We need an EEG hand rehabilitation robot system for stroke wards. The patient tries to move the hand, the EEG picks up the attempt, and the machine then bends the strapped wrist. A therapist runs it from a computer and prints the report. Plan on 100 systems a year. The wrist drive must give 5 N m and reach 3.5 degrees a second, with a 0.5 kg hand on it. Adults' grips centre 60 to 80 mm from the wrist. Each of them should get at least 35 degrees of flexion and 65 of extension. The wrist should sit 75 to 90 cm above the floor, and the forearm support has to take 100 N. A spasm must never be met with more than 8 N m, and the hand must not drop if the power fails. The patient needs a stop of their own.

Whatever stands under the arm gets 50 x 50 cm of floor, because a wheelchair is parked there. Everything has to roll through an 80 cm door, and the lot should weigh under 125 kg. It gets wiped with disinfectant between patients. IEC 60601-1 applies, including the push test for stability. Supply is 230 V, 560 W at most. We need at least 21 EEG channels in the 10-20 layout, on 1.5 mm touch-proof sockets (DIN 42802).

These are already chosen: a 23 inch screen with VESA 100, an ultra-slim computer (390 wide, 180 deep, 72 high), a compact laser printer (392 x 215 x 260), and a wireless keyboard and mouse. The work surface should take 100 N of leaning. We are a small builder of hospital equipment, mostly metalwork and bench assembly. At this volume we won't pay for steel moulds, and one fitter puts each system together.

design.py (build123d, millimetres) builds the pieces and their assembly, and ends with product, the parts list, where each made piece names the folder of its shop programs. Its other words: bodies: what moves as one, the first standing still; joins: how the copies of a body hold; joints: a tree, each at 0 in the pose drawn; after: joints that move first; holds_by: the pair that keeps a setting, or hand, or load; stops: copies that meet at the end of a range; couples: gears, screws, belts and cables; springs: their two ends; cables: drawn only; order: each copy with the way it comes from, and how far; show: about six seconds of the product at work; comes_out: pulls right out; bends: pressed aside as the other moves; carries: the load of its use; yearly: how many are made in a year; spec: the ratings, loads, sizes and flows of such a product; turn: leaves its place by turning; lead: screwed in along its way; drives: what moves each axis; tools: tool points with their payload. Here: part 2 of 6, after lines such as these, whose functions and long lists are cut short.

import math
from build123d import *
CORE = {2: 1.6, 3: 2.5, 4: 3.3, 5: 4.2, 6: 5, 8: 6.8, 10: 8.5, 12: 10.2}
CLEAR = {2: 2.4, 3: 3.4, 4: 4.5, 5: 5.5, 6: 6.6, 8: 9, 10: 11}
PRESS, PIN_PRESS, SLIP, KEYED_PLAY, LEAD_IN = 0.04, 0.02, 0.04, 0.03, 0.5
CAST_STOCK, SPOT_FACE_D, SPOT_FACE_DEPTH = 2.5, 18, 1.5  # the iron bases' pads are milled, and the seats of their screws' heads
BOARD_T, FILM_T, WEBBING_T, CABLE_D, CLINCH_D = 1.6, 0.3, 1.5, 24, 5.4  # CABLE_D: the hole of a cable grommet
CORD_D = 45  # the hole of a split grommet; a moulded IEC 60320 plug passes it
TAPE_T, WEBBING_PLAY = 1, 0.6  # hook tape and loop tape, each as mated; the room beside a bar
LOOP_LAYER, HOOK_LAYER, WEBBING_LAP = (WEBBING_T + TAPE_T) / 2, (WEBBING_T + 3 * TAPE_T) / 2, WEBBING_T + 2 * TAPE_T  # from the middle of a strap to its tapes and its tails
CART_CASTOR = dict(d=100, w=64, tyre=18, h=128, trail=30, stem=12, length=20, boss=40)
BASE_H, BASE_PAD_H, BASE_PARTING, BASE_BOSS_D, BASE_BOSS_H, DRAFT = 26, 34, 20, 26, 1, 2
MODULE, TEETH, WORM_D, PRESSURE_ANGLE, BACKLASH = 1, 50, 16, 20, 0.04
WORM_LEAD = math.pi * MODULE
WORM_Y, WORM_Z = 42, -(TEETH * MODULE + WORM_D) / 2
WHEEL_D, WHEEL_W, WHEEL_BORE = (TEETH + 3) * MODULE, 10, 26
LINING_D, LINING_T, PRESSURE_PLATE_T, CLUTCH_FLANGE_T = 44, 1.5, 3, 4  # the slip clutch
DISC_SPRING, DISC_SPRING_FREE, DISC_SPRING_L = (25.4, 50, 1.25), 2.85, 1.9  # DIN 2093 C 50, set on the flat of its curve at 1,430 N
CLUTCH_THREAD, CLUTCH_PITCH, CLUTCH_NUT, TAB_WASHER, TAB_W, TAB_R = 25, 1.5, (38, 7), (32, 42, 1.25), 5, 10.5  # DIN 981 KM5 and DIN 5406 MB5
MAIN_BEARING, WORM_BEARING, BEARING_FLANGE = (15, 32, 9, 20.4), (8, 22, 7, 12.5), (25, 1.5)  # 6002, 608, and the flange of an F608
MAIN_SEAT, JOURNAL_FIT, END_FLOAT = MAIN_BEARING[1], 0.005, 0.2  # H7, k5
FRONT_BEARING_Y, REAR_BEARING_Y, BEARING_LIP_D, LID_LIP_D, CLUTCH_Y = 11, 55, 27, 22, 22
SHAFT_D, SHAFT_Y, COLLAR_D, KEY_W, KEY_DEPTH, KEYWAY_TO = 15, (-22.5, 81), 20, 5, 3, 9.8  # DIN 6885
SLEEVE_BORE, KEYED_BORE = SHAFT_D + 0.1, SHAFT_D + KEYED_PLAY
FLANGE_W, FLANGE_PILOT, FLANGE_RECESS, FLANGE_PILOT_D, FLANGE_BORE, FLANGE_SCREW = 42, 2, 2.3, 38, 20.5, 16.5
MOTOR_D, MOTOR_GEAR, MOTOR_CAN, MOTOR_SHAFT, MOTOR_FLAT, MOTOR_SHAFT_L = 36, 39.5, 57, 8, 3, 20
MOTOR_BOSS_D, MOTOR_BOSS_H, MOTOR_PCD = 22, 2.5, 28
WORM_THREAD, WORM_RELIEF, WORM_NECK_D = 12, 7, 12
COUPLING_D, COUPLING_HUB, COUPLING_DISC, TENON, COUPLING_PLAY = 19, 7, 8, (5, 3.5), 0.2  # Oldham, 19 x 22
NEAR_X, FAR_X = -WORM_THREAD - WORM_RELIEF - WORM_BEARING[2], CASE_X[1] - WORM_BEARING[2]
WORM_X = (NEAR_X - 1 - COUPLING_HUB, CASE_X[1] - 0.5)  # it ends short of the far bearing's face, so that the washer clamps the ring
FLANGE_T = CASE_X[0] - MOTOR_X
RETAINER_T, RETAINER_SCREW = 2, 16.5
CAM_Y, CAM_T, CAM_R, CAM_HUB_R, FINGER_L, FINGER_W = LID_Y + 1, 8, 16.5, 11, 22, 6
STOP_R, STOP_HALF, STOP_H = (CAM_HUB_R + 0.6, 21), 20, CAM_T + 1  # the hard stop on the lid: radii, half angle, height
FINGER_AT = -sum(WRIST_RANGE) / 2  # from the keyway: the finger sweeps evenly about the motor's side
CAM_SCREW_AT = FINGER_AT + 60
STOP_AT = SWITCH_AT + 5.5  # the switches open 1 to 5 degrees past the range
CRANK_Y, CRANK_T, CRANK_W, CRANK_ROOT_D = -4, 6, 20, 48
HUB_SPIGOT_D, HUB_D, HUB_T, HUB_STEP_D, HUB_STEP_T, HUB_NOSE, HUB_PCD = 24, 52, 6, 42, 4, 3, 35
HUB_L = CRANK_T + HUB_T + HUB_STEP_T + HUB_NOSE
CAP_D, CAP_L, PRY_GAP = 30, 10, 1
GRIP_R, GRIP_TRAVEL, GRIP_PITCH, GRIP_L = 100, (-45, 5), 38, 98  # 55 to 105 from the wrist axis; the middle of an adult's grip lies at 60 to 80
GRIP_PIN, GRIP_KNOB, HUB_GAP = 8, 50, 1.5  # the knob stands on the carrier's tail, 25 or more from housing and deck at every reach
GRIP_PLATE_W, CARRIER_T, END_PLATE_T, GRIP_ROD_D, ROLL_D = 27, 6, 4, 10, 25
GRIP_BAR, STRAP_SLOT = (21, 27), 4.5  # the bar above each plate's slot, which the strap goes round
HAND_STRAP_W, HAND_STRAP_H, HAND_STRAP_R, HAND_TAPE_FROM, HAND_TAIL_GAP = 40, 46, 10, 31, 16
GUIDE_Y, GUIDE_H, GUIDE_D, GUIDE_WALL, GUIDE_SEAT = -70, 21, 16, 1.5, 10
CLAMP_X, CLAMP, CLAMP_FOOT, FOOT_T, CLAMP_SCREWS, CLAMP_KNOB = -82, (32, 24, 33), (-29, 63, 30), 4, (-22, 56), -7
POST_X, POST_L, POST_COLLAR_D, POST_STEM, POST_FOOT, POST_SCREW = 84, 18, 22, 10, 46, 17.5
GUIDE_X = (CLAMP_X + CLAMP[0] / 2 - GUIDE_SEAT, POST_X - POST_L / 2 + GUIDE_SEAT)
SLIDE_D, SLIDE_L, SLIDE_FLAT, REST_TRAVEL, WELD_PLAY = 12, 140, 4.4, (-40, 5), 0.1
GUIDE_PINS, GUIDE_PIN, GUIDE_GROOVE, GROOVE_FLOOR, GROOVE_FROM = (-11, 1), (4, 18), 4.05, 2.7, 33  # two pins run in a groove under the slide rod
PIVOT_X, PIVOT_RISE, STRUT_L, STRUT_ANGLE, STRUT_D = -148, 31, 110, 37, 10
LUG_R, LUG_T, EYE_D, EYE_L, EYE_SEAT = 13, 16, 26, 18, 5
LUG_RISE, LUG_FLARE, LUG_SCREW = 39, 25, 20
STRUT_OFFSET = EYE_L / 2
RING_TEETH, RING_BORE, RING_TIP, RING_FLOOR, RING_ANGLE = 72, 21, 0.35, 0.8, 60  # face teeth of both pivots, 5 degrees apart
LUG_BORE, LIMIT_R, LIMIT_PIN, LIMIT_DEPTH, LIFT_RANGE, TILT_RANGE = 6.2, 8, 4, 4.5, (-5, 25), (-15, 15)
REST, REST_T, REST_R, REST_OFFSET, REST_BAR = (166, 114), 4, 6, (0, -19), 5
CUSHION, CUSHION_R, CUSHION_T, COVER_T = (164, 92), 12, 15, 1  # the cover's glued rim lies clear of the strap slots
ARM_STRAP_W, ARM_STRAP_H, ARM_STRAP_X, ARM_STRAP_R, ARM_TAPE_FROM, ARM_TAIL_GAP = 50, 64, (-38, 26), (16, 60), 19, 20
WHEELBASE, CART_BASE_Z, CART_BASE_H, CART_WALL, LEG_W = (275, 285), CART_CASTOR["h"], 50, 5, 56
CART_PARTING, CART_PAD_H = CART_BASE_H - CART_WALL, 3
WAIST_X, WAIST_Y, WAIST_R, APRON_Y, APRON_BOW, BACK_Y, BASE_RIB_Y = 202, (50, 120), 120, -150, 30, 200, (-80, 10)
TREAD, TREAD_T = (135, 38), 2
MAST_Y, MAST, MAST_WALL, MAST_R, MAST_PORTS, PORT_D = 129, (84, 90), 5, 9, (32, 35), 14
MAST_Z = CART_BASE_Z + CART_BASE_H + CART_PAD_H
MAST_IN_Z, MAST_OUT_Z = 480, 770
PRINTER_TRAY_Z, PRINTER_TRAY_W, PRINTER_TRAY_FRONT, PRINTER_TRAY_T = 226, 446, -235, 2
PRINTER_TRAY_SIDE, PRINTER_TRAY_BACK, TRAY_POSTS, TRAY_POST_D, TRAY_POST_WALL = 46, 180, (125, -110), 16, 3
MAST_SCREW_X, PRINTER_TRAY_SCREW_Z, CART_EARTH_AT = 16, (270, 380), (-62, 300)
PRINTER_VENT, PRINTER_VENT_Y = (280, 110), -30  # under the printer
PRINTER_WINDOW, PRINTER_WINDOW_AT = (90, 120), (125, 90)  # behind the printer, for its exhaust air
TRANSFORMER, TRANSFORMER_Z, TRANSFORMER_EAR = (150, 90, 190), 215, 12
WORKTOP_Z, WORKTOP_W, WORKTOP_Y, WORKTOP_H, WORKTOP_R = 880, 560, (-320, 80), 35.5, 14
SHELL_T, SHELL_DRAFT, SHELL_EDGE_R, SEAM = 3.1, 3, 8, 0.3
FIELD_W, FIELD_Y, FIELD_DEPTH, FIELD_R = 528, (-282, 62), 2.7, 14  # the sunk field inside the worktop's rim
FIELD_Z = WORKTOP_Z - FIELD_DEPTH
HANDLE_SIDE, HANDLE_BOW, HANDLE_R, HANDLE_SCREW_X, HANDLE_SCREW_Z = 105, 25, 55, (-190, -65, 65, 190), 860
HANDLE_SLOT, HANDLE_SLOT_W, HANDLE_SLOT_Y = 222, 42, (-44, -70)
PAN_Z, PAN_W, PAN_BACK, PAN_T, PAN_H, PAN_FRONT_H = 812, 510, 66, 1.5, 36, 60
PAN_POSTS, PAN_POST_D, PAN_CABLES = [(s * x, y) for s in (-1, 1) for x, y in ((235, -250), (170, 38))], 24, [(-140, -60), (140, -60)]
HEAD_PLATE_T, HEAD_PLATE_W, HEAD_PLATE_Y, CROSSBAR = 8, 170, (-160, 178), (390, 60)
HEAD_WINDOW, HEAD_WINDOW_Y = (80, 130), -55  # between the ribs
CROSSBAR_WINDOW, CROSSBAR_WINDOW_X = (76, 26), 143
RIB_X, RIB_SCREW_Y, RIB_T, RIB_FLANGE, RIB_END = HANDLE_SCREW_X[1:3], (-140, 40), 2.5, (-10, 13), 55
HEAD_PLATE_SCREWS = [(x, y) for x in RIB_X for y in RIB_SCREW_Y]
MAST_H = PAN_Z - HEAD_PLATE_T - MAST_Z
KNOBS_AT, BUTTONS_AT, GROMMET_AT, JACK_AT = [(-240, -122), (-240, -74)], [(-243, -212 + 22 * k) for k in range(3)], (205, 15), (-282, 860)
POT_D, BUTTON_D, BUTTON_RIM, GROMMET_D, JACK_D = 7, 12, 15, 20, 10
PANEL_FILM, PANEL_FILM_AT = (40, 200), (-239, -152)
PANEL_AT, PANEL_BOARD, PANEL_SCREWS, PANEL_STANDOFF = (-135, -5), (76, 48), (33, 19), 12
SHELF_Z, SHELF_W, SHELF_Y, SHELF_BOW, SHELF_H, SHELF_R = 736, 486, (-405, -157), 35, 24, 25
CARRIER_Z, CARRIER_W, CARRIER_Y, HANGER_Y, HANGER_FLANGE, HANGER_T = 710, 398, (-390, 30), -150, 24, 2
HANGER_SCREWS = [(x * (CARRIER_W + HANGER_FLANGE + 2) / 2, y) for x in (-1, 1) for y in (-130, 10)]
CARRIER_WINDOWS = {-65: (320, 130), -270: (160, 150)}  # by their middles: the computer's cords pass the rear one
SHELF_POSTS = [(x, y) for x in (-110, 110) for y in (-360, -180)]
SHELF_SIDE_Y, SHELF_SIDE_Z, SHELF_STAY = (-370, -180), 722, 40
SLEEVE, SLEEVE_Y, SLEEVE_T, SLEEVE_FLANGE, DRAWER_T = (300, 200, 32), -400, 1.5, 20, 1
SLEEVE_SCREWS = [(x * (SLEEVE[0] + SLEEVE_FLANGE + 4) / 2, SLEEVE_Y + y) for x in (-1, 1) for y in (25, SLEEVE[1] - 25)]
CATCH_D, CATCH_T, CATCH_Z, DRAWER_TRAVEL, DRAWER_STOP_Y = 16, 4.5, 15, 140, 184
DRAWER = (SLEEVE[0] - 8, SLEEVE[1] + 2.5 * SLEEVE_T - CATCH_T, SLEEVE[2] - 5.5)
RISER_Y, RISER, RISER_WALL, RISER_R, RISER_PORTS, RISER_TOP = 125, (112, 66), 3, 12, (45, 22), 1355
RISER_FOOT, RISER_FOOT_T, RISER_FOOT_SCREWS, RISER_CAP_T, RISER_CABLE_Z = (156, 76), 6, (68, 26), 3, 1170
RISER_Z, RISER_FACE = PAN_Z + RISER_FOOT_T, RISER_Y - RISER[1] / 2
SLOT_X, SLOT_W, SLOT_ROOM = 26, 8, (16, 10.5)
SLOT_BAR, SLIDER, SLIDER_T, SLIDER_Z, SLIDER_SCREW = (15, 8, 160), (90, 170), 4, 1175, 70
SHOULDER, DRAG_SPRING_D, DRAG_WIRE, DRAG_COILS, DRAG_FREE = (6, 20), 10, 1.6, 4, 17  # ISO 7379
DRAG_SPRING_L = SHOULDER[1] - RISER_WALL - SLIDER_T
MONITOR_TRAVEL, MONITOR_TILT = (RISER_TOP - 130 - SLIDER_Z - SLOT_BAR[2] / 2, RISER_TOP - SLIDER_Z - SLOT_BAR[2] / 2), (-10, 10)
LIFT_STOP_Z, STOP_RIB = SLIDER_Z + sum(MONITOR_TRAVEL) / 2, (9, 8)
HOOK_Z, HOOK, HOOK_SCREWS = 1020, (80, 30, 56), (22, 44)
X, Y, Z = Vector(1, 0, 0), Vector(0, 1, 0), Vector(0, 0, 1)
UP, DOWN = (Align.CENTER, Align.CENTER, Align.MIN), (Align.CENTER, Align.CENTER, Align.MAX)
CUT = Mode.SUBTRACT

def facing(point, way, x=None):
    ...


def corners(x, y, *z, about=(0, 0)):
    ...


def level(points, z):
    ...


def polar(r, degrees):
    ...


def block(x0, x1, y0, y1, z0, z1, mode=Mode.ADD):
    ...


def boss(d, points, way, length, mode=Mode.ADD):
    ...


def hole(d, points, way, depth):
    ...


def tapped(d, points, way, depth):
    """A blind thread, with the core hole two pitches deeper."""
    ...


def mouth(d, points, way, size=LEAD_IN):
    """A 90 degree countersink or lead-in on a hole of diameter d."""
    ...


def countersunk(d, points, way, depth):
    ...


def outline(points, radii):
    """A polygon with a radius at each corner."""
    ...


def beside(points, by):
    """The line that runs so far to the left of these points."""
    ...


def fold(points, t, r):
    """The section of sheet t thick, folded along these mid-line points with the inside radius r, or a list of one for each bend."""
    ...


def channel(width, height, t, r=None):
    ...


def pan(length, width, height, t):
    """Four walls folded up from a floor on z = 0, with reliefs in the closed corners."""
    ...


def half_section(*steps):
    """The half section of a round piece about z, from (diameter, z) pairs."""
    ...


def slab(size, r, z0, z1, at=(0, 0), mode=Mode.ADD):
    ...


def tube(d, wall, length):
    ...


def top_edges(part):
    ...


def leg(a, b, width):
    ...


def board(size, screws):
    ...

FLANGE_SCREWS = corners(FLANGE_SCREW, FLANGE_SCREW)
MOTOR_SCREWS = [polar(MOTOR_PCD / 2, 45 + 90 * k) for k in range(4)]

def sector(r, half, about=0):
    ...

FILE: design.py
def make_motor_flange():
    """The coupling turns in its bore."""
    t = FLANGE_T + FLANGE_PILOT
    with BuildPart() as flange:
        slab((FLANGE_W, FLANGE_W), 4, 0, FLANGE_T)
        Cylinder((FLANGE_PILOT_D - SLIP) / 2, t, align=UP)
        chamfer(top_edges(flange), 0.3)
        hole(FLANGE_BORE, [(0, 0, 0)], Z, t)
        hole(MOTOR_BOSS_D + 0.1, [(0, 0, 0)], Z, MOTOR_BOSS_H + 0.2)
        hole(CLEAR[4], level(FLANGE_SCREWS, 0), Z, t)
        countersunk(3, level(MOTOR_SCREWS, t), -Z, t)
    return flange.part


def make_bearing_retainer():
    with BuildPart() as plate:
        slab((BEARING_FLANGE[0] + 3, 2 * RETAINER_SCREW + 9), 10, 0, RETAINER_T)
        hole(18, [(0, 0, 0)], Z, RETAINER_T)
        hole(CLEAR[3], [(0, s * RETAINER_SCREW, 0) for s in (-1, 1)], Z, RETAINER_T)
    return plate.part


WORM_OD, WORM_ROOT = WORM_D + 2 * MODULE, WORM_D - 2.5 * MODULE
WORM_PHASE = WORM_LEAD / 2  # puts a thread into the gap of the wheel


def worm_profile():
    """(diameter, z) from the motor's end to the far end."""
    d, c, shoulder = WORM_BEARING[0] + JOURNAL_FIT, LEAD_IN, NEAR_X + WORM_BEARING[2]
    return [(d - 2 * c, WORM_X[0]), (d, WORM_X[0] + c), (d, shoulder), (WORM_NECK_D, shoulder), (WORM_NECK_D, -WORM_THREAD), (WORM_OD, -WORM_THREAD),
            (WORM_OD, WORM_THREAD), (WORM_NECK_D, WORM_THREAD), (WORM_NECK_D, FAR_X), (d, FAR_X), (d, WORM_X[1] - c), (d - 2 * c, WORM_X[1])]


def worm_gap(d):
    return WORM_LEAD / 2 + BACKLASH + (d - WORM_D) * math.tan(math.radians(PRESSURE_ANGLE))


def make_worm():
    top = WORM_OD + 0.4
    with BuildSketch(Plane.XZ) as gap:
        Polygon((WORM_ROOT / 2, -worm_gap(WORM_ROOT) / 2), (top / 2, -worm_gap(top) / 2), (top / 2, worm_gap(top) / 2), (WORM_ROOT / 2, worm_gap(WORM_ROOT) / 2), align=None)
    turn = sweep(gap.sketch, Helix(WORM_LEAD, WORM_LEAD, WORM_D / 2), is_frenet=True)
    turns = math.ceil(WORM_THREAD / WORM_LEAD)
    with BuildPart() as worm:
        revolve(half_section((0, WORM_X[0]), *worm_profile(), (0, WORM_X[1])), Axis.Z)
        for k in range(-turns - 1, turns):
            add(Pos(0, 0, k * WORM_LEAD + WORM_PHASE) * turn, mode=CUT, clean=False)
        block(MOTOR_FLAT, WORM_OD, -WORM_OD, WORM_OD, WORM_X[0], WORM_X[0] + COUPLING_HUB, CUT)  # for the coupling's set screw
        tapped(4, [(0, 0, WORM_X[1])], -Z, 8)
    return worm.part


def keyed_bore(length):
    hole(KEYED_BORE, [(0, 0, 0)], Z, length)
    mouth(KEYED_BORE, [(0, 0, 0)], Z)
    block(0, KEYWAY_TO, -(KEY_W + KEYED_PLAY) / 2, (KEY_W + KEYED_PLAY) / 2, 0, length, CUT)


def wheel_flank(r, u, side):
    """The angle to which the worm's thread sweeps a gap of the wheel, at radius r and u from the middle of its face."""
    def reach(a):
        along, under = r * math.sin(a), -WORM_Z - r * math.cos(a)
        d = 2 * math.hypot(under, u)
        thread = WORM_LEAD * math.atan2(u, under) / math.tau + side * (WORM_LEAD - worm_gap(d) + 3 * BACKLASH) / 2
        return d, side * (a + (thread - along) / (TEETH * MODULE / 2))

    swept = [reach(math.radians(k / 4)) for k in range(-120, 121)]
    return side * math.degrees(max(angle for d, angle in swept if d < WORM_OD + MODULE))


def make_worm_wheel():
    """Throated, so that the worm bears on each tooth along a line. It has no key: it runs on the clutch's hub between two linings."""
    with BuildPart() as wheel:
        for u in (k * WHEEL_W / 4 for k in range(-2, 3)):
            root, tip = (min(WHEEL_D / 2, -WORM_Z - math.sqrt((WORM_D / 2 + k * MODULE) ** 2 - u ** 2)) for k in (1.25, -1))
            gap = [(r, wheel_flank(r, u, side)) for side in (-1, 1) for r in (root, (root + tip) / 2, tip)[::side]]
            with BuildSketch(Plane.XY.offset(WHEEL_W / 2 + u)):
                Polygon(*[polar(r, 360 * k / TEETH - 90 + a) for k in range(TEETH) for r, a in gap], align=None)
        loft(ruled=True)
        hole(WHEEL_BORE, [(0, 0, 0)], Z, WHEEL_W)
    return wheel.part


WHEEL_Y = WORM_Y - WHEEL_W / 2
LINING_Y = (WHEEL_Y + WHEEL_W, WHEEL_Y - LINING_T)
PRESSURE_PLATE_Y = LINING_Y[1] - PRESSURE_PLATE_T
TAB_WASHER_Y = PRESSURE_PLATE_Y - DISC_SPRING_L - TAB_WASHER[2]
CLUTCH_L, CLUTCH_SEAT = REAR_BEARING_Y - CLUTCH_Y, PRESSURE_PLATE_Y - CLUTCH_Y + LEAD_IN  # the hub's length, and where its seat begins
CLUTCH_THREAD_L, TAB_GROOVE_L = CLUTCH_SEAT - LEAD_IN - 1.5 * CLUTCH_PITCH, CLUTCH_SEAT + PRESSURE_PLATE_T


def clutch_profile():
    seat, flange = WHEEL_BORE - SLIP, LINING_Y[0] + LINING_T - CLUTCH_Y
    return [(CLUTCH_THREAD - 2, 0), (CLUTCH_THREAD, 1), (CLUTCH_THREAD, CLUTCH_SEAT - LEAD_IN), (seat, CLUTCH_SEAT), (seat, flange), (LINING_D, flange),
            (LINING_D, flange + CLUTCH_FLANGE_T), (COLLAR_D - 1, flange + CLUTCH_FLANGE_T), (COLLAR_D - 1, CLUTCH_L)]


def make_clutch_hub():
    """Keyed to the shaft. Its groove takes the tabs of pressure plate and washer, so that a slipping wheel can't turn the nut."""
    with BuildPart() as hub:
        revolve(half_section((0, 0), *clutch_profile(), (0, CLUTCH_L)), Axis.Z)
        keyed_bore(CLUTCH_L)
        with BuildSketch(Plane.YZ.offset(-TAB_R)):
            leg((0, -1), (0, TAB_GROOVE_L), TAB_W)
        extrude(amount=-TAB_W, mode=CUT)
    return hub.part


def tabbed_ring(bore, outside, t):
    tube(outside, (outside - bore) / 2, t)
    block(-TAB_R - 0.2, -bore / 2 - 1, 0.1 - TAB_W / 2, TAB_W / 2 - 0.1, 0, t)


def make_pressure_plate():
    with BuildPart() as plate:
        tabbed_ring(WHEEL_BORE + 0.2, DISC_SPRING[1] + 1, PRESSURE_PLATE_T)
        hole(2, [(0.4 - WHEEL_BORE / 2, s * (TAB_W / 2 + 0.9), 0) for s in (-1, 1)], Z, PRESSURE_PLATE_T)  # reliefs beside the tab
    return plate.part


SHAFT_KEYS = {"Hub key": (CRANK_Y - HUB_L / 2 + 1, 16), "Clutch key": (WORM_Y, 16), "Cam key": (CAM_Y + CAM_T / 2 + 0.5, 10)}  # middle and length
JOURNAL_D, MAGNET_D, MAGNET_T = SHAFT_D + JOURNAL_FIT, 6, 3


def shaft_profile():
    d, c, collar = JOURNAL_D, LEAD_IN, FRONT_BEARING_Y + MAIN_BEARING[2]
    return [(d - 2 * c, SHAFT_Y[0]), (d, SHAFT_Y[0] + c), (d, collar), (COLLAR_D - 1, collar), (COLLAR_D - 1, CLUTCH_Y), (d, CLUTCH_Y), (d, SHAFT_Y[1] - c), (d - 2 * c, SHAFT_Y[1])]


def make_output_shaft():
    with BuildPart() as shaft:
        revolve(half_section((0, SHAFT_Y[0]), *shaft_profile(), (0, SHAFT_Y[1])), Axis.Z)
        with BuildSketch(Plane.YZ.offset(SHAFT_D / 2 - KEY_DEPTH)):
            for y, length in SHAFT_KEYS.values():
                with Locations((0, y)):
                    SlotOverall(length, KEY_W, rotation=90)
        extrude(amount=KEY_W, mode=CUT)
        tapped(6, [(0, 0, SHAFT_Y[0])], Z, 12)
        hole(MAGNET_D + 0.1, [(0, 0, SHAFT_Y[1])], -Z, MAGNET_T)
    return shaft.part


def make_hub_spacer():
    with BuildPart() as spacer:
        tube(COLLAR_D, (COLLAR_D - SLEEVE_BORE) / 2, FRONT_BEARING_Y - CRANK_Y)
    return spacer.part


def make_limit_cam():
    """The finger trips the limit switches; the lid's stop runs in the notch opposite."""
    with BuildPart() as cam:
        with BuildSketch(Plane.XY.rotated((0, 0, FINGER_AT))) as plan:
            Circle(CAM_R)
            add(sector(CAM_R, STOP_AT + STOP_HALF, 180), mode=CUT)
            Circle(CAM_HUB_R)
            with Locations((FINGER_L / 2, 0)):
                Rectangle(FINGER_L, FINGER_W)
            fillet([v for v in plan.vertices() if 0 < v.X < CAM_R and abs(v.Y) > 1], 2.5)
        extrude(amount=CAM_T)
        keyed_bore(CAM_T)
        hole(4, [(0, 0, CAM_T / 2)], (*polar(1, CAM_SCREW_AT), 0), CAM_R)
    return cam.part


# ---- Hub, crank and grip
HUB_SCREWS = [polar(HUB_PCD / 2, 45 + 90 * k) for k in range(4)]
GRIP_RODS = [(s * GRIP_PITCH / 2, 0) for s in (-1, 1)]


def hub_profile():
    c, spigot, step = LEAD_IN, HUB_SPIGOT_D - 0.4, HUB_L - HUB_NOSE
    return [(spigot - 2 * c, 0), (spigot, c), (spigot, CRANK_T), (HUB_D, CRANK_T), (HUB_D, CRANK_T + HUB_T - 1), (HUB_D - 2, CRANK_T + HUB_T), (HUB_STEP_D, CRANK_T + HUB_T),
            (HUB_STEP_D, step - 1), (HUB_STEP_D - 2, step), (HUB_SPIGOT_D + PRESS, step), (HUB_SPIGOT_D + PRESS, HUB_L - c), (HUB_SPIGOT_D + PRESS - 2 * c, HUB_L)]


def make_hub():
    with BuildPart() as hub:
        revolve(half_section((0, 0), *hub_profile(), (0, HUB_L)), Axis.Z)
        keyed_bore(HUB_L)
        tapped(4, level(HUB_SCREWS, CRANK_T), Z, 6.2)
    return hub.part


def cap_profile():
    """A blade goes into the rebate at its rim to lift it off."""
    return [(CAP_D - 3, 0), (CAP_D - 3, PRY_GAP), (CAP_D, PRY_GAP), (CAP_D, CAP_L - 1.5), (CAP_D - 3, CAP_L)]


def make_hub_cap():
    with BuildPart() as cap:
        revolve(half_section((0, 0), *cap_profile(), (0, CAP_L)), Axis.Z)
        hole(HUB_SPIGOT_D, [(0, 0, 0)], Z, CAP_L - 1.5)
        mouth(HUB_SPIGOT_D, [(0, 0, 0)], Z, 0.3)
    return cap.part


def make_crank():
    with BuildPart() as crank:
        with BuildSketch():
            Circle(CRANK_ROOT_D / 2)
            with Locations((GRIP_R * 0.6, 0)):
                Circle(CRANK_W / 2)
            make_hull()
            leg((0, 0), (GRIP_R + GRIP_TRAVEL[1] + GRIP_KNOB, 0), CRANK_W)
            with Locations((GRIP_R + (sum(GRIP_TRAVEL) + GRIP_PIN + GRIP_KNOB) / 2, 0)):
                SlotOverall(GRIP_TRAVEL[1] - GRIP_TRAVEL[0] + GRIP_KNOB - GRIP_PIN + 5.3, CLEAR[5], mode=CUT)
        extrude(amount=CRANK_T)
        hole(HUB_SPIGOT_D, [(0, 0, 0)], Z, CRANK_T)
        countersunk(4, level(HUB_SCREWS, 0), Z, CRANK_T)
    return crank.part


def grip_plate(t):
    x, low, high = (GRIP_PITCH + GRIP_PLATE_W) / 2, -GRIP_PLATE_W / 2, GRIP_BAR[1]
    extrude(outline([(-x, low), (x, low), (x, high), (-x, high)], (-low, -low, 10, 10)), t)
    slab((HAND_STRAP_W + 4, STRAP_SLOT), 1.5, 0, t, at=(0, GRIP_BAR[0] - STRAP_SLOT / 2), mode=CUT)


def make_grip_carrier():
    with BuildPart() as carrier:
        grip_plate(CARRIER_T)
        with BuildSketch():
            leg((0, 0), (GRIP_KNOB, 0), CRANK_W)  # tail
        extrude(amount=CARRIER_T)
        hole(HUB_D + 2 * HUB_GAP, [(-GRIP_R - GRIP_TRAVEL[0], 0, 0)], Z, CARRIER_T)  # clears the hub at the shortest reach
        countersunk(5, level(GRIP_RODS, 0), Z, CARRIER_T)
        hole(5, [(GRIP_KNOB, 0, 0)], Z, CARRIER_T)  # thread of the star knob
        hole(5 - PIN_PRESS, [(GRIP_PIN, 0, 0)], Z, CARRIER_T)  # guide pin
    return carrier.part


def make_grip_end():
    with BuildPart() as plate:
        grip_plate(END_PLATE_T)
        hole(CLEAR[5], level(GRIP_RODS, 0), Z, END_PLATE_T)
    return plate.part


def make_grip_rod():
    with BuildPart() as rod:
        Cylinder(GRIP_ROD_D / 2, GRIP_L, align=UP)
        chamfer(rod.edges().filter_by(GeomType.CIRCLE), LEAD_IN)
        tapped(5, [(0, 0, 0)], Z, 10)
        tapped(5, [(0, 0, GRIP_L)], -Z, 10)
    return rod.part


def make_grip_roll():
    with BuildPart() as roll:
        tube(ROLL_D, (ROLL_D - GRIP_ROD_D) / 2, GRIP_L)
    return roll.part


def meets(a, b, axis, value):
    """Where the line from a to b has this x (axis 0) or y (axis 1)."""
    return tuple(p + (q - p) * (value - a[axis]) / (b[axis] - a[axis]) for p, q in zip(a, b))


HAND_MIDDLE = CARRIER_T + GRIP_L / 2


def hand_arch(layer=0):
    """The middle line of the strap over the hand, or of a layer so far outside it."""
    under, near, far = GRIP_BAR[0] - WEBBING_T / 2, CARRIER_T + 2, CARRIER_T + GRIP_L - 2
    return beside([(under, near), (HAND_STRAP_H, near + 9), (HAND_STRAP_H, far - 9), (under, far)], -layer)


def hand_tail(layer, start, side=-1):
    """A layer from the height start, over one shoulder of the arch and on to the tail's end."""
    foot, shoulder = hand_arch(layer)[::-side][:2]
    return [meets(foot, shoulder, 0, start), shoulder, (shoulder[0], HAND_MIDDLE + side * HAND_TAIL_GAP / 2)]


def make_hand_strap():
    """Webbing over the hand. Each end goes round a bar and back onto the arch, where 18 cm2 of its hook tape take the loop tape."""
    t, end, clear = WEBBING_T, CARRIER_T + GRIP_L + END_PLATE_T, WEBBING_T / 2 + WEBBING_PLAY
    under, over = GRIP_BAR[0] - t / 2, GRIP_BAR[1] + clear
    near, far = ([(under, z), (over, z), *hand_tail(WEBBING_LAP, over, side)] for side, z in ((-1, -clear), (1, end + clear)))
    radii = [HAND_STRAP_R, 2 * t, t, t, t, HAND_STRAP_R + WEBBING_LAP]
    with BuildPart() as strap:
        extrude(Plane.YZ * fold(near[::-1] + hand_arch() + far, t, radii[::-1] + radii), HAND_STRAP_W / 2, both=True)
    return strap.part


def tape(line, radii, width):
    with BuildPart() as strip:
        extrude(Plane.YZ * fold(line, TAPE_T, radii), width / 2, both=True)
    return strip.part


def make_hand_loop_tape():
    near, far = (hand_tail(LOOP_LAYER, HAND_TAPE_FROM, side)[:2] for side in (-1, 1))
    return tape(near + far[::-1], HAND_STRAP_R + WEBBING_T, HAND_STRAP_W)


def make_hand_hook_tape():
    return tape(hand_tail(HOOK_LAYER, HAND_TAPE_FROM + 1), HAND_STRAP_R + WEBBING_T + TAPE_T, HAND_STRAP_W)


# ---- Forearm rest
def make_guide_clamp():
    with BuildPart() as clamp:
        slab((CLAMP_FOOT[1] - CLAMP_FOOT[0], CLAMP_FOOT[2]), 3, 0, FOOT_T, at=((CLAMP_FOOT[0] + CLAMP_FOOT[1]) / 2, 0))
        slab(CLAMP, 3, 0, CLAMP[2])
        chamfer(top_edges(clamp), 1)
        hole(CLEAR[4], [(x, 0, 0) for x in CLAMP_SCREWS], Z, FOOT_T)
        hole(GUIDE_D + 0.2, [(CLAMP[0] / 2, 0, GUIDE_H)], -X, GUIDE_SEAT)
        hole(SLIDE_D + 0.2, [(CLAMP[0] / 2, 0, GUIDE_H)], -X, CLAMP[0])
        hole(5, [(CLAMP_KNOB, 0, GUIDE_H)], -Y, CLAMP[1])
        hole(GUIDE_PIN[0] - PIN_PRESS, [(x, 0, 0) for x in GUIDE_PINS], Z, GUIDE_H)
    return clamp.part


def make_guide_post():
    with BuildPart() as post:
        with BuildSketch(Plane.YZ) as side:
            Rectangle(POST_FOOT, FOOT_T, align=UP[1:])
            Rectangle(POST_STEM, GUIDE_H, align=UP[1:])
            with Locations((0, GUIDE_H)):
                Circle(POST_COLLAR_D / 2)
            fillet([v for v in side.vertices() if abs(v.X) < POST_STEM and 1 < v.Y < GUIDE_H], 3.2)
        extrude(amount=POST_L / 2, both=True)
        hole(CLEAR[4], [(0, s * POST_SCREW, 0) for s in (-1, 1)], Z, FOOT_T)
        hole(GUIDE_D + 0.2, [(-POST_L / 2, 0, GUIDE_H)], X, GUIDE_SEAT)
    return post.part


def make_guide_tube():
    with BuildPart() as guide:
        tube(GUIDE_D, GUIDE_WALL, GUIDE_X[1] - GUIDE_X[0])
    return guide.part


SLIDE_FLAT_Z = [CLAMP_X + CLAMP_KNOB - PIVOT_X - LUG_R - travel + s * 2.5 for travel, s in zip(REST_TRAVEL[::-1], (-1, 1))]


def slide_profile():
    return [(SLIDE_D - 2, -2 * LUG_R), (SLIDE_D, 1 - 2 * LUG_R), (SLIDE_D, SLIDE_L - 1), (SLIDE_D - 2, SLIDE_L)]


def make_slide_rod():
    with BuildPart() as rod:
        revolve(half_section((0, -2 * LUG_R), *slide_profile(), (0, SLIDE_L)), Axis.Z)
        block(SLIDE_FLAT, SLIDE_D, -SLIDE_D, SLIDE_D, *SLIDE_FLAT_Z, CUT)  # the knob bears here, and the flat's ends stop the slide
        with BuildSketch(Plane.XZ.offset(-GROOVE_FLOOR)):
            leg((0, GROOVE_FROM), (0, SLIDE_L), GUIDE_GROOVE)  # keeps the rest upright
        extrude(amount=-SLIDE_D, mode=CUT)
    return rod.part


RING_PITCH = 360 / RING_TEETH
RING_SLOPE = math.radians(RING_PITCH) / 4 / math.tan(math.radians(RING_ANGLE / 2))  # of the grooves' roots, which meet on the axis


def toothed_ring(way, first):
    """Face teeth about z = 0 on a piece that lies toward way along z; the first groove lies at this angle."""
    boss(2 * LUG_R, [(0, 0, way * RING_FLOOR)], -way * Z, RING_FLOOR + RING_TIP)
    hole(RING_BORE, [(0, 0, way * RING_FLOOR)], -way * Z, RING_FLOOR + RING_TIP)
    half = math.tan(math.radians(RING_ANGLE / 2))
    with BuildSketch(Plane.YZ.offset(RING_BORE / 2 - 0.5), mode=Mode.PRIVATE) as vee:
        root = RING_SLOPE * (RING_BORE / 2 - 0.5)
        Polygon((0, way * root), (-half, way * (root - 1)), (half, way * (root - 1)), align=None)
    groove = extrude(vee.sketch, LUG_R - RING_BORE / 2 + 1, dir=(1, 0, way * RING_SLOPE), mode=Mode.PRIVATE)
    with PolarLocations(0, RING_TEETH, first):
        add(groove, mode=CUT)


def lug(plan, first, limit):
    """A toothed hinge lug about z; the strut's pin runs in the arc slot between the angles of limit."""
    extrude(Plane.XY.offset(RING_FLOOR) * plan, LUG_T - RING_FLOOR)
    toothed_ring(1, first)
    hole(LUG_BORE, [(0, 0, 0)], Z, LUG_T)
    with BuildSketch() as slot:
        SlotArc(Edge.make_circle(LIMIT_R, start_angle=limit[0], end_angle=limit[1]), LIMIT_PIN + 0.2)
    extrude(slot.sketch, LIMIT_DEPTH, mode=CUT)


LUG_GROOVE = STRUT_ANGLE + RING_PITCH / 2  # a tooth of each lug lies in the eye's first groove


def make_slide_head():
    with BuildSketch() as plan:
        Circle(LUG_R)
        Rectangle(2 * LUG_R, PIVOT_RISE + 10, align=DOWN[1:])
    with BuildPart() as head:
        lug(plan.sketch, LUG_GROOVE, [180 + STRUT_ANGLE + a for a in LIFT_RANGE])
        hole(SLIDE_D + WELD_PLAY, [(LUG_R, -PIVOT_RISE, LUG_T / 2)], -X, 2 * LUG_R)
    return head.part


def make_rest_lug():
    apex, shoulder = -LUG_R / math.sin(math.radians(LUG_FLARE)), LUG_RISE - 8
    x = (shoulder - apex) * math.tan(math.radians(LUG_FLARE))
    with BuildPart() as part:
        lug(outline([(0, apex), (x, shoulder), (x, LUG_RISE), (-x, LUG_RISE), (-x, shoulder)], (LUG_R, 5, 0, 0, 5)), LUG_GROOVE, [STRUT_ANGLE - a for a in TILT_RANGE[::-1]])
        tapped(5, [(s * LUG_SCREW, LUG_RISE, LUG_T / 2) for s in (-1, 1)], -Y, 11.5)
    return part.part


def eye_profile():
    return [(EYE_D, RING_TIP), (EYE_D, 4 - EYE_L), (EYE_D - 3, 1.5 - EYE_L), (EYE_D - 9, -EYE_L)]


def make_strut_eye():
    with BuildPart() as eye:
        revolve(half_section((0, -RING_FLOOR), (EYE_D, -RING_FLOOR), *eye_profile()[1:], (0, -EYE_L)), Axis.Z)
        toothed_ring(-1, 0)
        hole(6, [(0, 0, 0)], -Z, EYE_L)
        mouth(6, [(0, 0, -RING_FLOOR)], -Z)
        hole(STRUT_D + WELD_PLAY, [(EYE_SEAT, 0, -STRUT_OFFSET)], X, EYE_D)
        hole(LIMIT_PIN - PIN_PRESS, [(-LIMIT_R, 0, 0)], -Z, 9)
        hole(LIMIT_PIN - 0.2, [(-LIMIT_R, 0, 0)], -Z, 10)  # drilled deeper than it is reamed
    return eye.part


def make_strut():
    with BuildPart() as strut:
        boss(STRUT_D, [(0, 0, EYE_SEAT)], Z, STRUT_L - 2 * EYE_SEAT)
    return strut.part


REST_SCREWS = [(s * LUG_SCREW - REST_OFFSET[0], -LUG_T / 2 - REST_OFFSET[1]) for s in (-1, 1)]


def make_rest_plate():
    with BuildPart() as plate:
        slab(REST, REST_R, 0, REST_T)
        for x in ARM_STRAP_X:
            for s in (-1, 1):
                slab((ARM_STRAP_W + 4, STRAP_SLOT), 1.5, 0, REST_T, at=(x, s * (REST[1] / 2 - REST_BAR - STRAP_SLOT / 2)), mode=CUT)
        countersunk(5, level(REST_SCREWS, REST_T), -Z, REST_T)
    return plate.part


def make_cushion():
    with BuildPart() as cushion:
        slab(CUSHION, CUSHION_R, REST_T, REST_T + CUSHION_T)
    return cushion.part


def cushion_body(grow, z0=REST_T):
    with BuildPart() as body:
        slab([s + 2 * grow for s in CUSHION], CUSHION_R + grow, z0, REST_T + CUSHION_T + grow)
        fillet(top_edges(body), 6 + grow)
    return body.part


def make_cushion_cover():
    with BuildPart() as cover:
        add(cushion_body(COVER_T))
        add(cushion_body(0), mode=CUT)
    return cover.part


def arm_arch(layer=0):
    """The middle line of a strap over the forearm, or of a layer so far outside it."""
    inner, shoulder = REST[1] / 2 - REST_BAR - WEBBING_T / 2 - WEBBING_PLAY, ARM_STRAP_H - 7
    return beside([(inner, -WEBBING_T / 2), (inner, shoulder), (0, ARM_STRAP_H), (-inner, shoulder), (-inner, -WEBBING_T / 2)], -layer)


def arm_tail(layer, start):
    """A layer from the height start, over the far shoulder of the arch and on to the tail's end."""
    foot, shoulder, crown = arm_arch(layer)[:3]
    return [(foot[0], start), shoulder, meets(shoulder, crown, 0, ARM_TAIL_GAP / 2)]


def make_arm_strap():
    """Webbing over the forearm. Each end goes round a bar and back onto the arch; let out for a forearm of 85 x 75, 23 cm2 of its hook tape still take the loop tape."""
    t, outer = WEBBING_T, (REST[1] + WEBBING_T) / 2 + WEBBING_PLAY
    far = [(outer, -t / 2), (outer, REST_T + 2), *arm_tail(WEBBING_LAP, ARM_TAPE_FROM - 3)]
    radii = [ARM_STRAP_R[0], t, t, 3, 3, ARM_STRAP_R[0] + WEBBING_LAP]
    with BuildPart() as strap:
        extrude(Plane.YZ * fold(far[::-1] + arm_arch() + [(-y, z) for y, z in far], t, [*radii[::-1], ARM_STRAP_R[1], *radii]), ARM_STRAP_W / 2, both=True)
    return strap.part


def make_arm_loop_tape():
    far, *top, near = arm_arch(LOOP_LAYER)
    return tape([(far[0], ARM_TAPE_FROM), *top, (near[0], ARM_TAPE_FROM)], [r + WEBBING_T for r in (*ARM_STRAP_R, ARM_STRAP_R[0])], ARM_STRAP_W)


def make_arm_hook_tape():
    return tape(arm_tail(HOOK_LAYER, ARM_TAPE_FROM), ARM_STRAP_R[0] + WEBBING_T + TAPE_T, ARM_STRAP_W)


# ---- Cart
CART_CASTORS = corners(*WHEELBASE)
MAST_SCREWS = corners(*MAST_PORTS, about=(0, MAST_Y))
TRAY_POST_POINTS = [(s * TRAY_POSTS[0], TRAY_POSTS[1]) for s in (-1, 1)]
LEG_ANGLE = math.degrees(math.atan2(WHEELBASE[0] - WAIST_X, WHEELBASE[1] + WAIST_Y[0]))
MAST_FRONT, MAST_BACK = MAST_Y - MAST[1] / 2, MAST_Y + MAST[1] / 2
PRINTER_TRAY_SCREWS = [(s * MAST_SCREW_X, z) for s in (-1, 1) for z in PRINTER_TRAY_SCREW_Z]
TRANSFORMER_SCREWS = [(s * MAST_SCREW_X, z) for s in (-1, 1) for z in (TRANSFORMER_Z - TRANSFORMER_EAR, TRANSFORMER_Z + TRANSFORMER[2] + TRANSFORMER_EAR)]

def cart_plan(inset, short=0):
    """The base from above; the hollow stops short of the solid tips that take the castors."""
    with BuildSketch() as plan:
        with BuildLine():
            front, side = APRON_Y + inset, WAIST_X + 40
            ThreePointArc((-side, front), (0, front - APRON_BOW), (side, front))
            Polyline((side, front), (WAIST_X, WAIST_Y[0]), (WAIST_X, WAIST_Y[1]), (side, BACK_Y - inset), (-side, BACK_Y - inset), (-WAIST_X, WAIST_Y[1]), (-WAIST_X, WAIST_Y[0]), (-side, front))
        make_face()
        for x, y in CART_CASTORS:
            root, tip = Vector(math.copysign(WAIST_X, x), WAIST_Y[y > 0]), Vector(x, y)
            leg(root, tip - (tip - root).normalized() * short, LEG_W - 2 * inset)
        for s in (-1, 1):
            leg((s * WAIST_X, WAIST_Y[0]), (s * WAIST_X, WAIST_Y[1]), LEG_W - 2 * inset)
        fillet([v for v in plan.vertices() if 0 < v.Y < WAIST_Y[1]], WAIST_R + inset)
        fillet([v for v in plan.vertices() if APRON_Y - APRON_BOW < v.Y < APRON_Y / 2 or BACK_Y - inset - 1 < v.Y < BACK_Y + 1], 30 + inset)
    return plan.sketch


def drafted(plan, inset, z0, z1, **more):
    """The walls of a casting, drawn in from z0 to z1."""
    return loft([Plane.XY.offset(z0) * plan(inset, **more), Plane.XY.offset(z1) * plan(inset + abs(z1 - z0) * math.tan(math.radians(DRAFT)), **more)], ruled=True, mode=Mode.PRIVATE)


def cart_casting():
    """The base as it leaves the sand, parted at the ceiling of its hollow."""
    with BuildPart() as hollow:
        add(drafted(cart_plan, CART_WALL + 1, 0, CART_PARTING, short=LEG_W * 0.65))
        with BuildSketch(Plane.YZ):
            with Locations(*[(y, 0) for y in BASE_RIB_Y]):
                Polygon((-2, 0), (2, 0), (3.5, CART_PARTING), (-3.5, CART_PARTING), align=None)
        extrude(amount=WHEELBASE[0], both=True, mode=CUT)
        fillet(top_edges(hollow), 3)
    with BuildPart() as base:
        add(drafted(cart_plan, 0, CART_PARTING, CART_BASE_H))
        fillet(top_edges(base), 3)
        add(drafted(cart_plan, 0, CART_PARTING, 0))
        add(hollow.part, mode=CUT)
        with BuildSketch(Plane.XY.offset(CART_BASE_H)):
            with Locations((0, MAST_Y)):
                RectangleRounded(MAST[0] + 14, MAST[1] + 14, MAST_R + 7)
            with Locations(*TRAY_POST_POINTS):
                Circle(TRAY_POST_D / 2 + 5)
        extrude(amount=CART_PAD_H + CAST_STOCK, taper=10)
        top = base.faces().filter_by_position(Axis.Z, CART_BASE_H - 0.01, CART_BASE_H + 0.01)[0]
        fillet([edge for pad in top.inner_wires() for edge in pad.edges()], 3)
    return base.part


def make_cart_base():
    with BuildPart() as base:
        add(cart_casting())
        split(bisect_by=Plane.XY.offset(CART_BASE_H + CART_PAD_H), keep=Keep.BOTTOM)
        tapped(12, level(CART_CASTORS, 0), Z, CART_CASTOR["length"] + 3)
        hole(CLEAR[6], level(MAST_SCREWS, CART_PARTING), Z, CART_WALL + CART_PAD_H)
        hole(SPOT_FACE_D, level(MAST_SCREWS, CART_PARTING), Z, SPOT_FACE_DEPTH)
        hole(6, level(TRAY_POST_POINTS, CART_PARTING), Z, CART_WALL + CART_PAD_H)
    return base.part


def make_tread():
    with BuildPart() as tread:
        with BuildSketch():
            with Locations((0, (TREAD[0] - TREAD[1]) / 2)):
                SlotOverall(*TREAD, rotation=90)
        extrude(amount=TREAD_T)
    return tread.part


def mast_section():
    with BuildSketch() as room:
        RectangleRounded(MAST[0] - 2 * MAST_WALL, MAST[1] - 2 * MAST_WALL, MAST_R - MAST_WALL)
        with Locations(*corners(*MAST_PORTS)):
            Circle(PORT_D / 2, mode=CUT)
    with BuildSketch() as section:
        RectangleRounded(*MAST, MAST_R)
        with Locations(*corners(MAST[0] / 2, MAST[1] / 5)):
            Circle(1.5, mode=CUT)  # flutes in the sides
        add(room.faces().sort_by(SortBy.AREA)[-1], mode=CUT)
        with Locations(*corners(*MAST_PORTS)):
            Circle(CORE[6] / 2, mode=CUT)
    return section.sketch


def make_main_column():
    front, back = -MAST[1] / 2, MAST[1] / 2
    with BuildPart() as column:
        extrude(mast_section(), MAST_H)
        hole(6, corners(*MAST_PORTS, 0), Z, 22)
        hole(6, corners(*MAST_PORTS, MAST_H), -Z, 22)
        hole(5, [(x, front, z - MAST_Z) for x, z in PRINTER_TRAY_SCREWS], Y, MAST_WALL)
        hole(5, [(x, back, z - MAST_Z) for x, z in TRANSFORMER_SCREWS], -Y, MAST_WALL)
        hole(CORD_D, [(0, back, MAST_IN_Z - MAST_Z)], -Y, MAST_WALL)
        hole(CORD_D, [(0, front, MAST_OUT_Z - MAST_Z)], Y, MAST_WALL)
    return column.part


def make_printer_tray():
    t, half, bend = PRINTER_TRAY_T, PRINTER_TRAY_W / 2, 2.5 * PRINTER_TRAY_T
    with BuildPart() as tray:
        extrude(Plane.XZ.offset(-PRINTER_TRAY_FRONT) * channel(PRINTER_TRAY_W, PRINTER_TRAY_SIDE, t), PRINTER_TRAY_FRONT - MAST_FRONT + bend)
        fillet(top_edges(tray).filter_by(Axis.X), 16)
        extrude(Plane.YZ * fold([(0, t / 2), (MAST_FRONT - t / 2, t / 2), (MAST_FRONT - t / 2, PRINTER_TRAY_BACK)], t, t), half - bend, both=True)
        fillet(top_edges(tray).filter_by(Axis.Y), 20)
        hole(CLEAR[5], [(x, MAST_FRONT, z - PRINTER_TRAY_Z) for x, z in PRINTER_TRAY_SCREWS], -Y, t)
        hole(CLEAR[6] + 0.9, level(TRAY_POST_POINTS, 0), Z, t)
        slab(PRINTER_VENT, 20, 0, t, at=(0, PRINTER_VENT_Y), mode=CUT)
        with BuildSketch(Plane.XZ.offset(-MAST_FRONT)):
            with Locations(*[(s * PRINTER_WINDOW_AT[0], PRINTER_WINDOW_AT[1]) for s in (-1, 1)]):
                RectangleRounded(*PRINTER_WINDOW, 20)
        extrude(amount=t, mode=CUT)
        hole(4, [(CART_EARTH_AT[0], MAST_FRONT, CART_EARTH_AT[1] - PRINTER_TRAY_Z)], -Y, t)  # earth stud
    return tray.part


def make_tray_post():
    with BuildPart() as post:
        tube(TRAY_POST_D, TRAY_POST_WALL, PRINTER_TRAY_Z - MAST_Z)
    return post.part


def make_head_plate():
    with BuildPart() as plate:
        (front, back), stem, bar = HEAD_PLATE_Y, HEAD_PLATE_W / 2, CROSSBAR[0] / 2
        half = [(bar, front), (bar, front + CROSSBAR[1]), (stem, front + CROSSBAR[1]), (stem, back)]
        extrude(outline(half + [(-x, y) for x, y in half[::-1]], [12] * 8), -HEAD_PLATE_T)
        countersunk(6, level(MAST_SCREWS, 0), -Z, HEAD_PLATE_T)
        hole(6, level(HEAD_PLATE_SCREWS + corners(*RISER_FOOT_SCREWS, about=(0, RISER_Y)), 0), -Z, HEAD_PLATE_T)
        hole(CORD_D, [(0, RISER_Y, 0)], -Z, HEAD_PLATE_T)
        slab(HEAD_WINDOW, 20, -HEAD_PLATE_T, 0, at=(0, HEAD_WINDOW_Y), mode=CUT)
        for s in (-1, 1):
            slab(CROSSBAR_WINDOW, 10, -HEAD_PLATE_T, 0, at=(s * CROSSBAR_WINDOW_X, front + CROSSBAR[1] / 2), mode=CUT)
    return plate.part


def make_worktop_tray():
    t, middle, depth = PAN_T, (WORKTOP_Y[0] + PAN_BACK) / 2, PAN_BACK - WORKTOP_Y[0]
    local = lambda points: [(x, y - middle, 0) for x, y in points]
    with BuildPart() as tray:
        pan(PAN_W, depth, PAN_H, t)
        block(-HANDLE_SCREW_X[-1] - 20, HANDLE_SCREW_X[-1] + 20, -depth / 2, t - depth / 2, PAN_H, PAN_FRONT_H)
        hole(CLEAR[6], [(x, -depth / 2, HANDLE_SCREW_Z - PAN_Z) for x in HANDLE_SCREW_X], Y, t)
        for d, points in ((CLEAR[6], HEAD_PLATE_SCREWS), (4, HANGER_SCREWS), (CLEAR[4], PAN_POSTS), (CABLE_D, PAN_CABLES), (CLEAR[3], corners(*PANEL_SCREWS, about=PANEL_AT))):
            hole(d, local(points), Z, t)
    return tray.part


def make_worktop_rib():
    """Stands in the tray and ties the handle's screws to the head plate."""
    t, (tip, web), front, top = RIB_T, RIB_FLANGE, WORKTOP_Y[0] + PAN_T, FIELD_Z - SHELL_T - PAN_Z - PAN_T - 0.2
    with BuildPart() as rib:
        extrude(Plane.XZ.offset(-RIB_END) * fold([(tip, t / 2), (web, t / 2), (web, top)], t, t), RIB_END - front - 3 * t)
        extrude(Plane.XY.offset(3 * t) * fold([(web, front + 4 * t), (web, front + t / 2), (tip, front + t / 2)], t, t), top - 3 * t)
        hole(CLEAR[6], [(0, y, 0) for y in RIB_SCREW_Y], Z, t)
        hole(CLEAR[6], [(0, front, HANDLE_SCREW_Z - PAN_Z - PAN_T)], Y, t)
    return rib.part


def formed_body(plan, height, inset):
    """A thermoformed top with its face on z = 0, or what lies that far inside it."""
    with BuildPart() as body:
        extrude(Plane.XY.offset(-height) * plan, height - inset, taper=SHELL_DRAFT)
        fillet(top_edges(body), SHELL_EDGE_R - inset)
    return body.part


def worktop_body(inset, below=0):
    grow = below * math.tan(math.radians(SHELL_DRAFT)) - inset
    x, y0, y1 = WORKTOP_W / 2 + grow, WORKTOP_Y[0] - 30 - grow, WORKTOP_Y[1] + grow
    wider = inset * math.tan(math.radians(45 / 2))
    with BuildPart() as body:
        add(formed_body(outline([(-x, y0), (x, y0), (x, y1), (-x, y1)], [WORKTOP_R + grow] * 4), WORKTOP_H + below, inset))
        with BuildSketch(Plane.XY.offset(-inset)):
            with Locations((0, sum(FIELD_Y) / 2)):
                RectangleRounded(FIELD_W + 2 * wider, FIELD_Y[1] - FIELD_Y[0] + 2 * wider, FIELD_R + wider)
        extrude(amount=-FIELD_DEPTH, taper=45, mode=CUT)
    return body.part


JACK = Pos(WORKTOP_W / 2, JACK_AT[0], -WORKTOP_H) * Rot(0, -SHELL_DRAFT, 0) * facing((0, 0, JACK_AT[1] - WORKTOP_Z + WORKTOP_H), X)


def make_worktop():
    with BuildPart() as top:
        add(worktop_body(0))
        add(worktop_body(SHELL_T), mode=CUT)
        split(bisect_by=Plane.XZ.offset(-WORKTOP_Y[0] - SEAM), keep=Keep.BOTTOM)
        for d, points in ((POT_D + 0.2, KNOBS_AT), (BUTTON_D + 0.2, BUTTONS_AT), (GROMMET_D, [GROMMET_AT])):
            hole(d, level(points, -FIELD_DEPTH), -Z, SHELL_T)
        with Locations(JACK):
            Cylinder(JACK_D / 2 + 0.1, 4 * SHELL_T, mode=CUT)
    return top.part


def make_panel_film():
    """It lies round the worktop's buttons and under its knobs."""
    with BuildPart() as film:
        slab(PANEL_FILM, 3, 0, FILM_T)
        hole(BUTTON_RIM + 0.6, [(x - PANEL_FILM_AT[0], y - PANEL_FILM_AT[1], 0) for x, y in BUTTONS_AT + KNOBS_AT], Z, FILM_T)
    return film.part


def make_panel_board():
    with BuildPart() as pcb:
        board(PANEL_BOARD, corners(*PANEL_SCREWS))
    return pcb.part


def bowed_plan(half, front, bow, back, r_front, r_back):
    with BuildSketch() as plan:
        with BuildLine():
            ThreePointArc((-half, front), (0, front - bow), (half, front))
            Polyline((half, front), (half, back), (-half, back), (-half, front))
        make_face()
        fillet(plan.vertices().group_by(Axis.Y)[0], r_front)
        fillet(plan.vertices().group_by(Axis.Y)[-1], r_back)
    return plan.face()


def handle_plan():
    return bowed_plan(WORKTOP_W / 2 - 1, -HANDLE_SIDE, HANDLE_BOW, 40, HANDLE_R, WORKTOP_R)


def handle_slot():
    with BuildSketch() as slot:
        SlotArc(Edge.make_three_point_arc((-HANDLE_SLOT, HANDLE_SLOT_Y[0]), (0, HANDLE_SLOT_Y[1]), (HANDLE_SLOT, HANDLE_SLOT_Y[0])), HANDLE_SLOT_W)
    return slot.face()


def make_handle():
    with BuildPart() as handle:
        extrude(handle_plan(), WORKTOP_H, dir=-Z)
        extrude(handle_slot(), WORKTOP_H, dir=-Z, mode=CUT)
        fillet(top_edges(handle), SHELL_EDGE_R)
        split(bisect_by=Plane.XZ, keep=Keep.TOP)
        tapped(6, [(x, 0, HANDLE_SCREW_Z - WORKTOP_Z) for x in HANDLE_SCREW_X], -Y, 16.5)
    return handle.part


def fixing_post(height):
    Cylinder(PAN_POST_D / 4, height, align=UP)
    with Locations((0, 0, height)):
        Cylinder(PAN_POST_D / 2, 2, align=DOWN)
    with Locations((0, 0, height - 2)):
        Cone(PAN_POST_D / 4, PAN_POST_D / 2, PAN_POST_D / 4, align=DOWN)
    hole(3.1, [(0, 0, 0)], Z, 14)


def make_worktop_post():
    with BuildPart() as post:
        fixing_post(FIELD_Z - SHELL_T - PAN_Z - PAN_T)
    return post.part


def make_shelf_post():
    with BuildPart() as post:
        fixing_post(SHELF_Z - SHELL_T - CARRIER_Z - HANGER_T)
    return post.part


def shelf_body(inset, below=0):
    grow = below * math.tan(math.radians(SHELL_DRAFT)) - inset
    return formed_body(bowed_plan(SHELF_W / 2 + grow, SHELF_Y[0] - grow, SHELF_BOW, SHELF_Y[1] + 30 + grow, SHELF_R + grow, WORKTOP_R + grow), SHELF_H + below, inset)


SHELF_SIDES = [facing((s * CARRIER_W / 2, y, SHELF_SIDE_Z), s * X, Y) for s in (-1, 1) for y in SHELF_SIDE_Y]
SHELF_SKIRT = (SHELF_W - CARRIER_W) / 2 + 0.2 - (SHELF_SIDE_Z - SHELF_Z + SHELF_H - 3.8) * math.tan(math.radians(SHELL_DRAFT))  # from the carrier to the side screws' heads; the skirt forms 0.2 thicker


def make_shelf():
    with BuildPart() as shelf:
        add(shelf_body(0))
        add(shelf_body(SHELL_T), mode=CUT)
        split(bisect_by=Plane.XZ.offset(-SHELF_Y[1]), keep=Keep.TOP)
        with Locations(*[Pos(0, 0, -SHELF_Z) * side for side in SHELF_SIDES]):
            Cylinder(CLEAR[4] / 2, 2 * SHELF_STAY, align=UP, mode=CUT)
    return shelf.part


def make_shelf_carrier():
    t, side, top = HANGER_T, (CARRIER_W - HANGER_T) / 2, PAN_Z - CARRIER_Z - HANGER_T / 2
    tip, lip = CARRIER_W / 2 + HANGER_FLANGE, SHELF_Z - SHELL_T - CARRIER_Z - 0.7
    with BuildPart() as carrier:
        extrude(Plane.XZ.offset(-CARRIER_Y[1]) * fold([(-tip, top), (-side, top), (-side, t / 2), (side, t / 2), (side, top), (tip, top)], t, t), CARRIER_Y[1] - CARRIER_Y[0])
        extrude(Plane.YZ * outline([(CARRIER_Y[0], lip), (HANGER_Y, lip), (HANGER_Y, top + t), (CARRIER_Y[0], top + t)], (0, 5, 0, 0)), tip, both=True, mode=CUT)
        hole(CLEAR[4] + 0.5, level(HANGER_SCREWS, top - t / 2), Z, t)
        hole(CLINCH_D, level(SLEEVE_SCREWS, 0), Z, t)
        hole(CLEAR[4], level(SHELF_POSTS, 0), Z, t)
        for y, size in CARRIER_WINDOWS.items():
            slab(size, 20, 0, t, at=(0, y), mode=CUT)
        hole(4, [(-CARRIER_W / 2, y, SHELF_SIDE_Z - CARRIER_Z) for y in SHELF_SIDE_Y], X, CARRIER_W)
    return carrier.part


def make_drawer_sleeve():
    t, (w, depth, h) = SLEEVE_T, SLEEVE
    side, tip = (w - t) / 2, w / 2 + SLEEVE_FLANGE
    with BuildPart() as sleeve:
        extrude(Plane.XZ * fold([(-tip, h - t / 2), (-side, h - t / 2), (-side, t / 2), (side, t / 2), (side, h - t / 2), (tip, h - t / 2)], t, t), -depth)
        extrude(Plane.YZ * fold([(0, t / 2), (depth + 3 * t, t / 2), (depth + 3 * t, CATCH_Z + CATCH_D / 2 + 3)], t, t), w / 4, both=True)  # carries the magnet
        hole(CLEAR[3], [(0, depth, CATCH_Z)], Y, 4 * t)
        with BuildSketch():
            leg((0, DRAWER_STOP_Y - DRAWER_TRAVEL + 0.25), (0, DRAWER_STOP_Y + 1), SOCKET_HEAD[4][0] + 0.5)  # the stop screw's head runs here
        extrude(amount=t, mode=CUT)
        hole(CLEAR[4], [(x, y - SLEEVE_Y, h) for x, y in SLEEVE_SCREWS], -Z, t)
    return sleeve.part


def make_drawer():
    with BuildPart() as drawer:
        pan(*DRAWER, DRAWER_T)
        block(-DRAWER[0] * 0.35, DRAWER[0] * 0.35, -DRAWER[1] / 2, DRAWER_T - DRAWER[1] / 2, DRAWER[2] - 5, DRAWER[2], CUT)  # finger notch
        for s in (-1, 1):
            block(s * (DRAWER[0] / 2 - DRAWER_T), s * DRAWER[0] / 2, 20 - DRAWER[1] / 2, DRAWER[1] / 2 - DRAWER_T - 0.5, DRAWER[2], SLEEVE[2] - SLEEVE_T - 1)  # high sides keep it from tipping
        hole(CLINCH_D, [(0, DRAWER_STOP_Y - DRAWER[1] / 2, 0)], Z, DRAWER_T)
    return drawer.part


def riser_section():
    face, w = -RISER[1] / 2, RISER_WALL
    with BuildSketch() as room:
        RectangleRounded(RISER[0] - 2 * w, RISER[1] - 2 * w, RISER_R - w)
        with Locations(*corners(*RISER_PORTS)):
            Circle(PORT_D / 2 + 2, mode=CUT)
        with Locations((-SLOT_X, face), (SLOT_X, face)):
            Rectangle(SLOT_ROOM[0] + 2 * w, 2 * (SLOT_ROOM[1] + 2 * w), mode=CUT)
        with Locations((0, face)):
            Rectangle(STOP_RIB[0], 2 * STOP_RIB[1], mode=CUT)  # takes the stop screw's thread
    with BuildSketch() as section:
        RectangleRounded(*RISER, RISER_R)
        with Locations(*corners(RISER[0] / 2, RISER[1] / 4)):
            Circle(1.5, mode=CUT)  # flutes in the sides
        add(room.faces().sort_by(SortBy.AREA)[-1], mode=CUT)
        with Locations(*corners(*RISER_PORTS)):
            Circle(CORE[6] / 2, mode=CUT)
        with Locations((-SLOT_X, face + w), (SLOT_X, face + w)):
            Rectangle(SLOT_W, 2 * w, mode=CUT)
            Rectangle(*SLOT_ROOM, align=(Align.CENTER, Align.MIN), mode=CUT)
    return section.sketch


def make_monitor_column():
    height = RISER_TOP - RISER_Z
    with BuildPart() as column:
        extrude(riser_section(), height)
        hole(6, corners(*RISER_PORTS, 0), Z, 22)
        hole(6, corners(*RISER_PORTS, height), -Z, 12)
        hole(CORD_D, [(0, RISER[1] / 2, RISER_CABLE_Z - RISER_Z)], -Y, RISER_WALL)
        hole(5, [(0, -RISER[1] / 2, LIFT_STOP_Z - RISER_Z)], Y, STOP_RIB[1])
        hole(3, [(RISER[0] / 2, 0, HOOK_Z + z - RISER_Z) for z in HOOK_SCREWS], -X, RISER_WALL)
    return column.part


def make_monitor_foot():
    with BuildPart() as plate:
        slab(RISER_FOOT, 8, 0, RISER_FOOT_T)
        countersunk(6, corners(*RISER_PORTS, 0), Z, RISER_FOOT_T)
        hole(CLEAR[6], corners(*RISER_FOOT_SCREWS, 0), Z, RISER_FOOT_T)
        hole(CORD_D + 8, [(0, 0, 0)], Z, RISER_FOOT_T)
    return plate.part


def make_column_cap():
    with BuildPart() as cap:
        slab(RISER, RISER_R, 0, RISER_CAP_T)
        hole(CLEAR[6], corners(*RISER_PORTS, 0), Z, RISER_CAP_T)
    return cap.part


SLOT_COVER_L = SLIDER_Z + MONITOR_TRAVEL[0] - SLOT_BAR[2] / 2 - RISER_Z - 1
SLOT_COVER = [(s * x, y) for s in (1, -1) for x, y in [(SLOT_W / 2 - 0.3, 0.5), (SLOT_W / 2 - 0.3, RISER_WALL), (SLOT_ROOM[0] / 2 - 1, RISER_WALL), (SLOT_ROOM[0] / 2 - 1, RISER_WALL + 2.5)][::s]]


def make_slot_cover():
    """Fills the slot below the slider."""
    with BuildPart() as cover:
        with BuildSketch():
            Polygon(*SLOT_COVER, align=None)
        extrude(amount=SLOT_COVER_L, dir=Z)
    return cover.part


def make_slider_spring():
    with BuildPart() as spring:
        tube(DRAG_SPRING_D, DRAG_WIRE, DRAG_SPRING_L)
    return spring.part
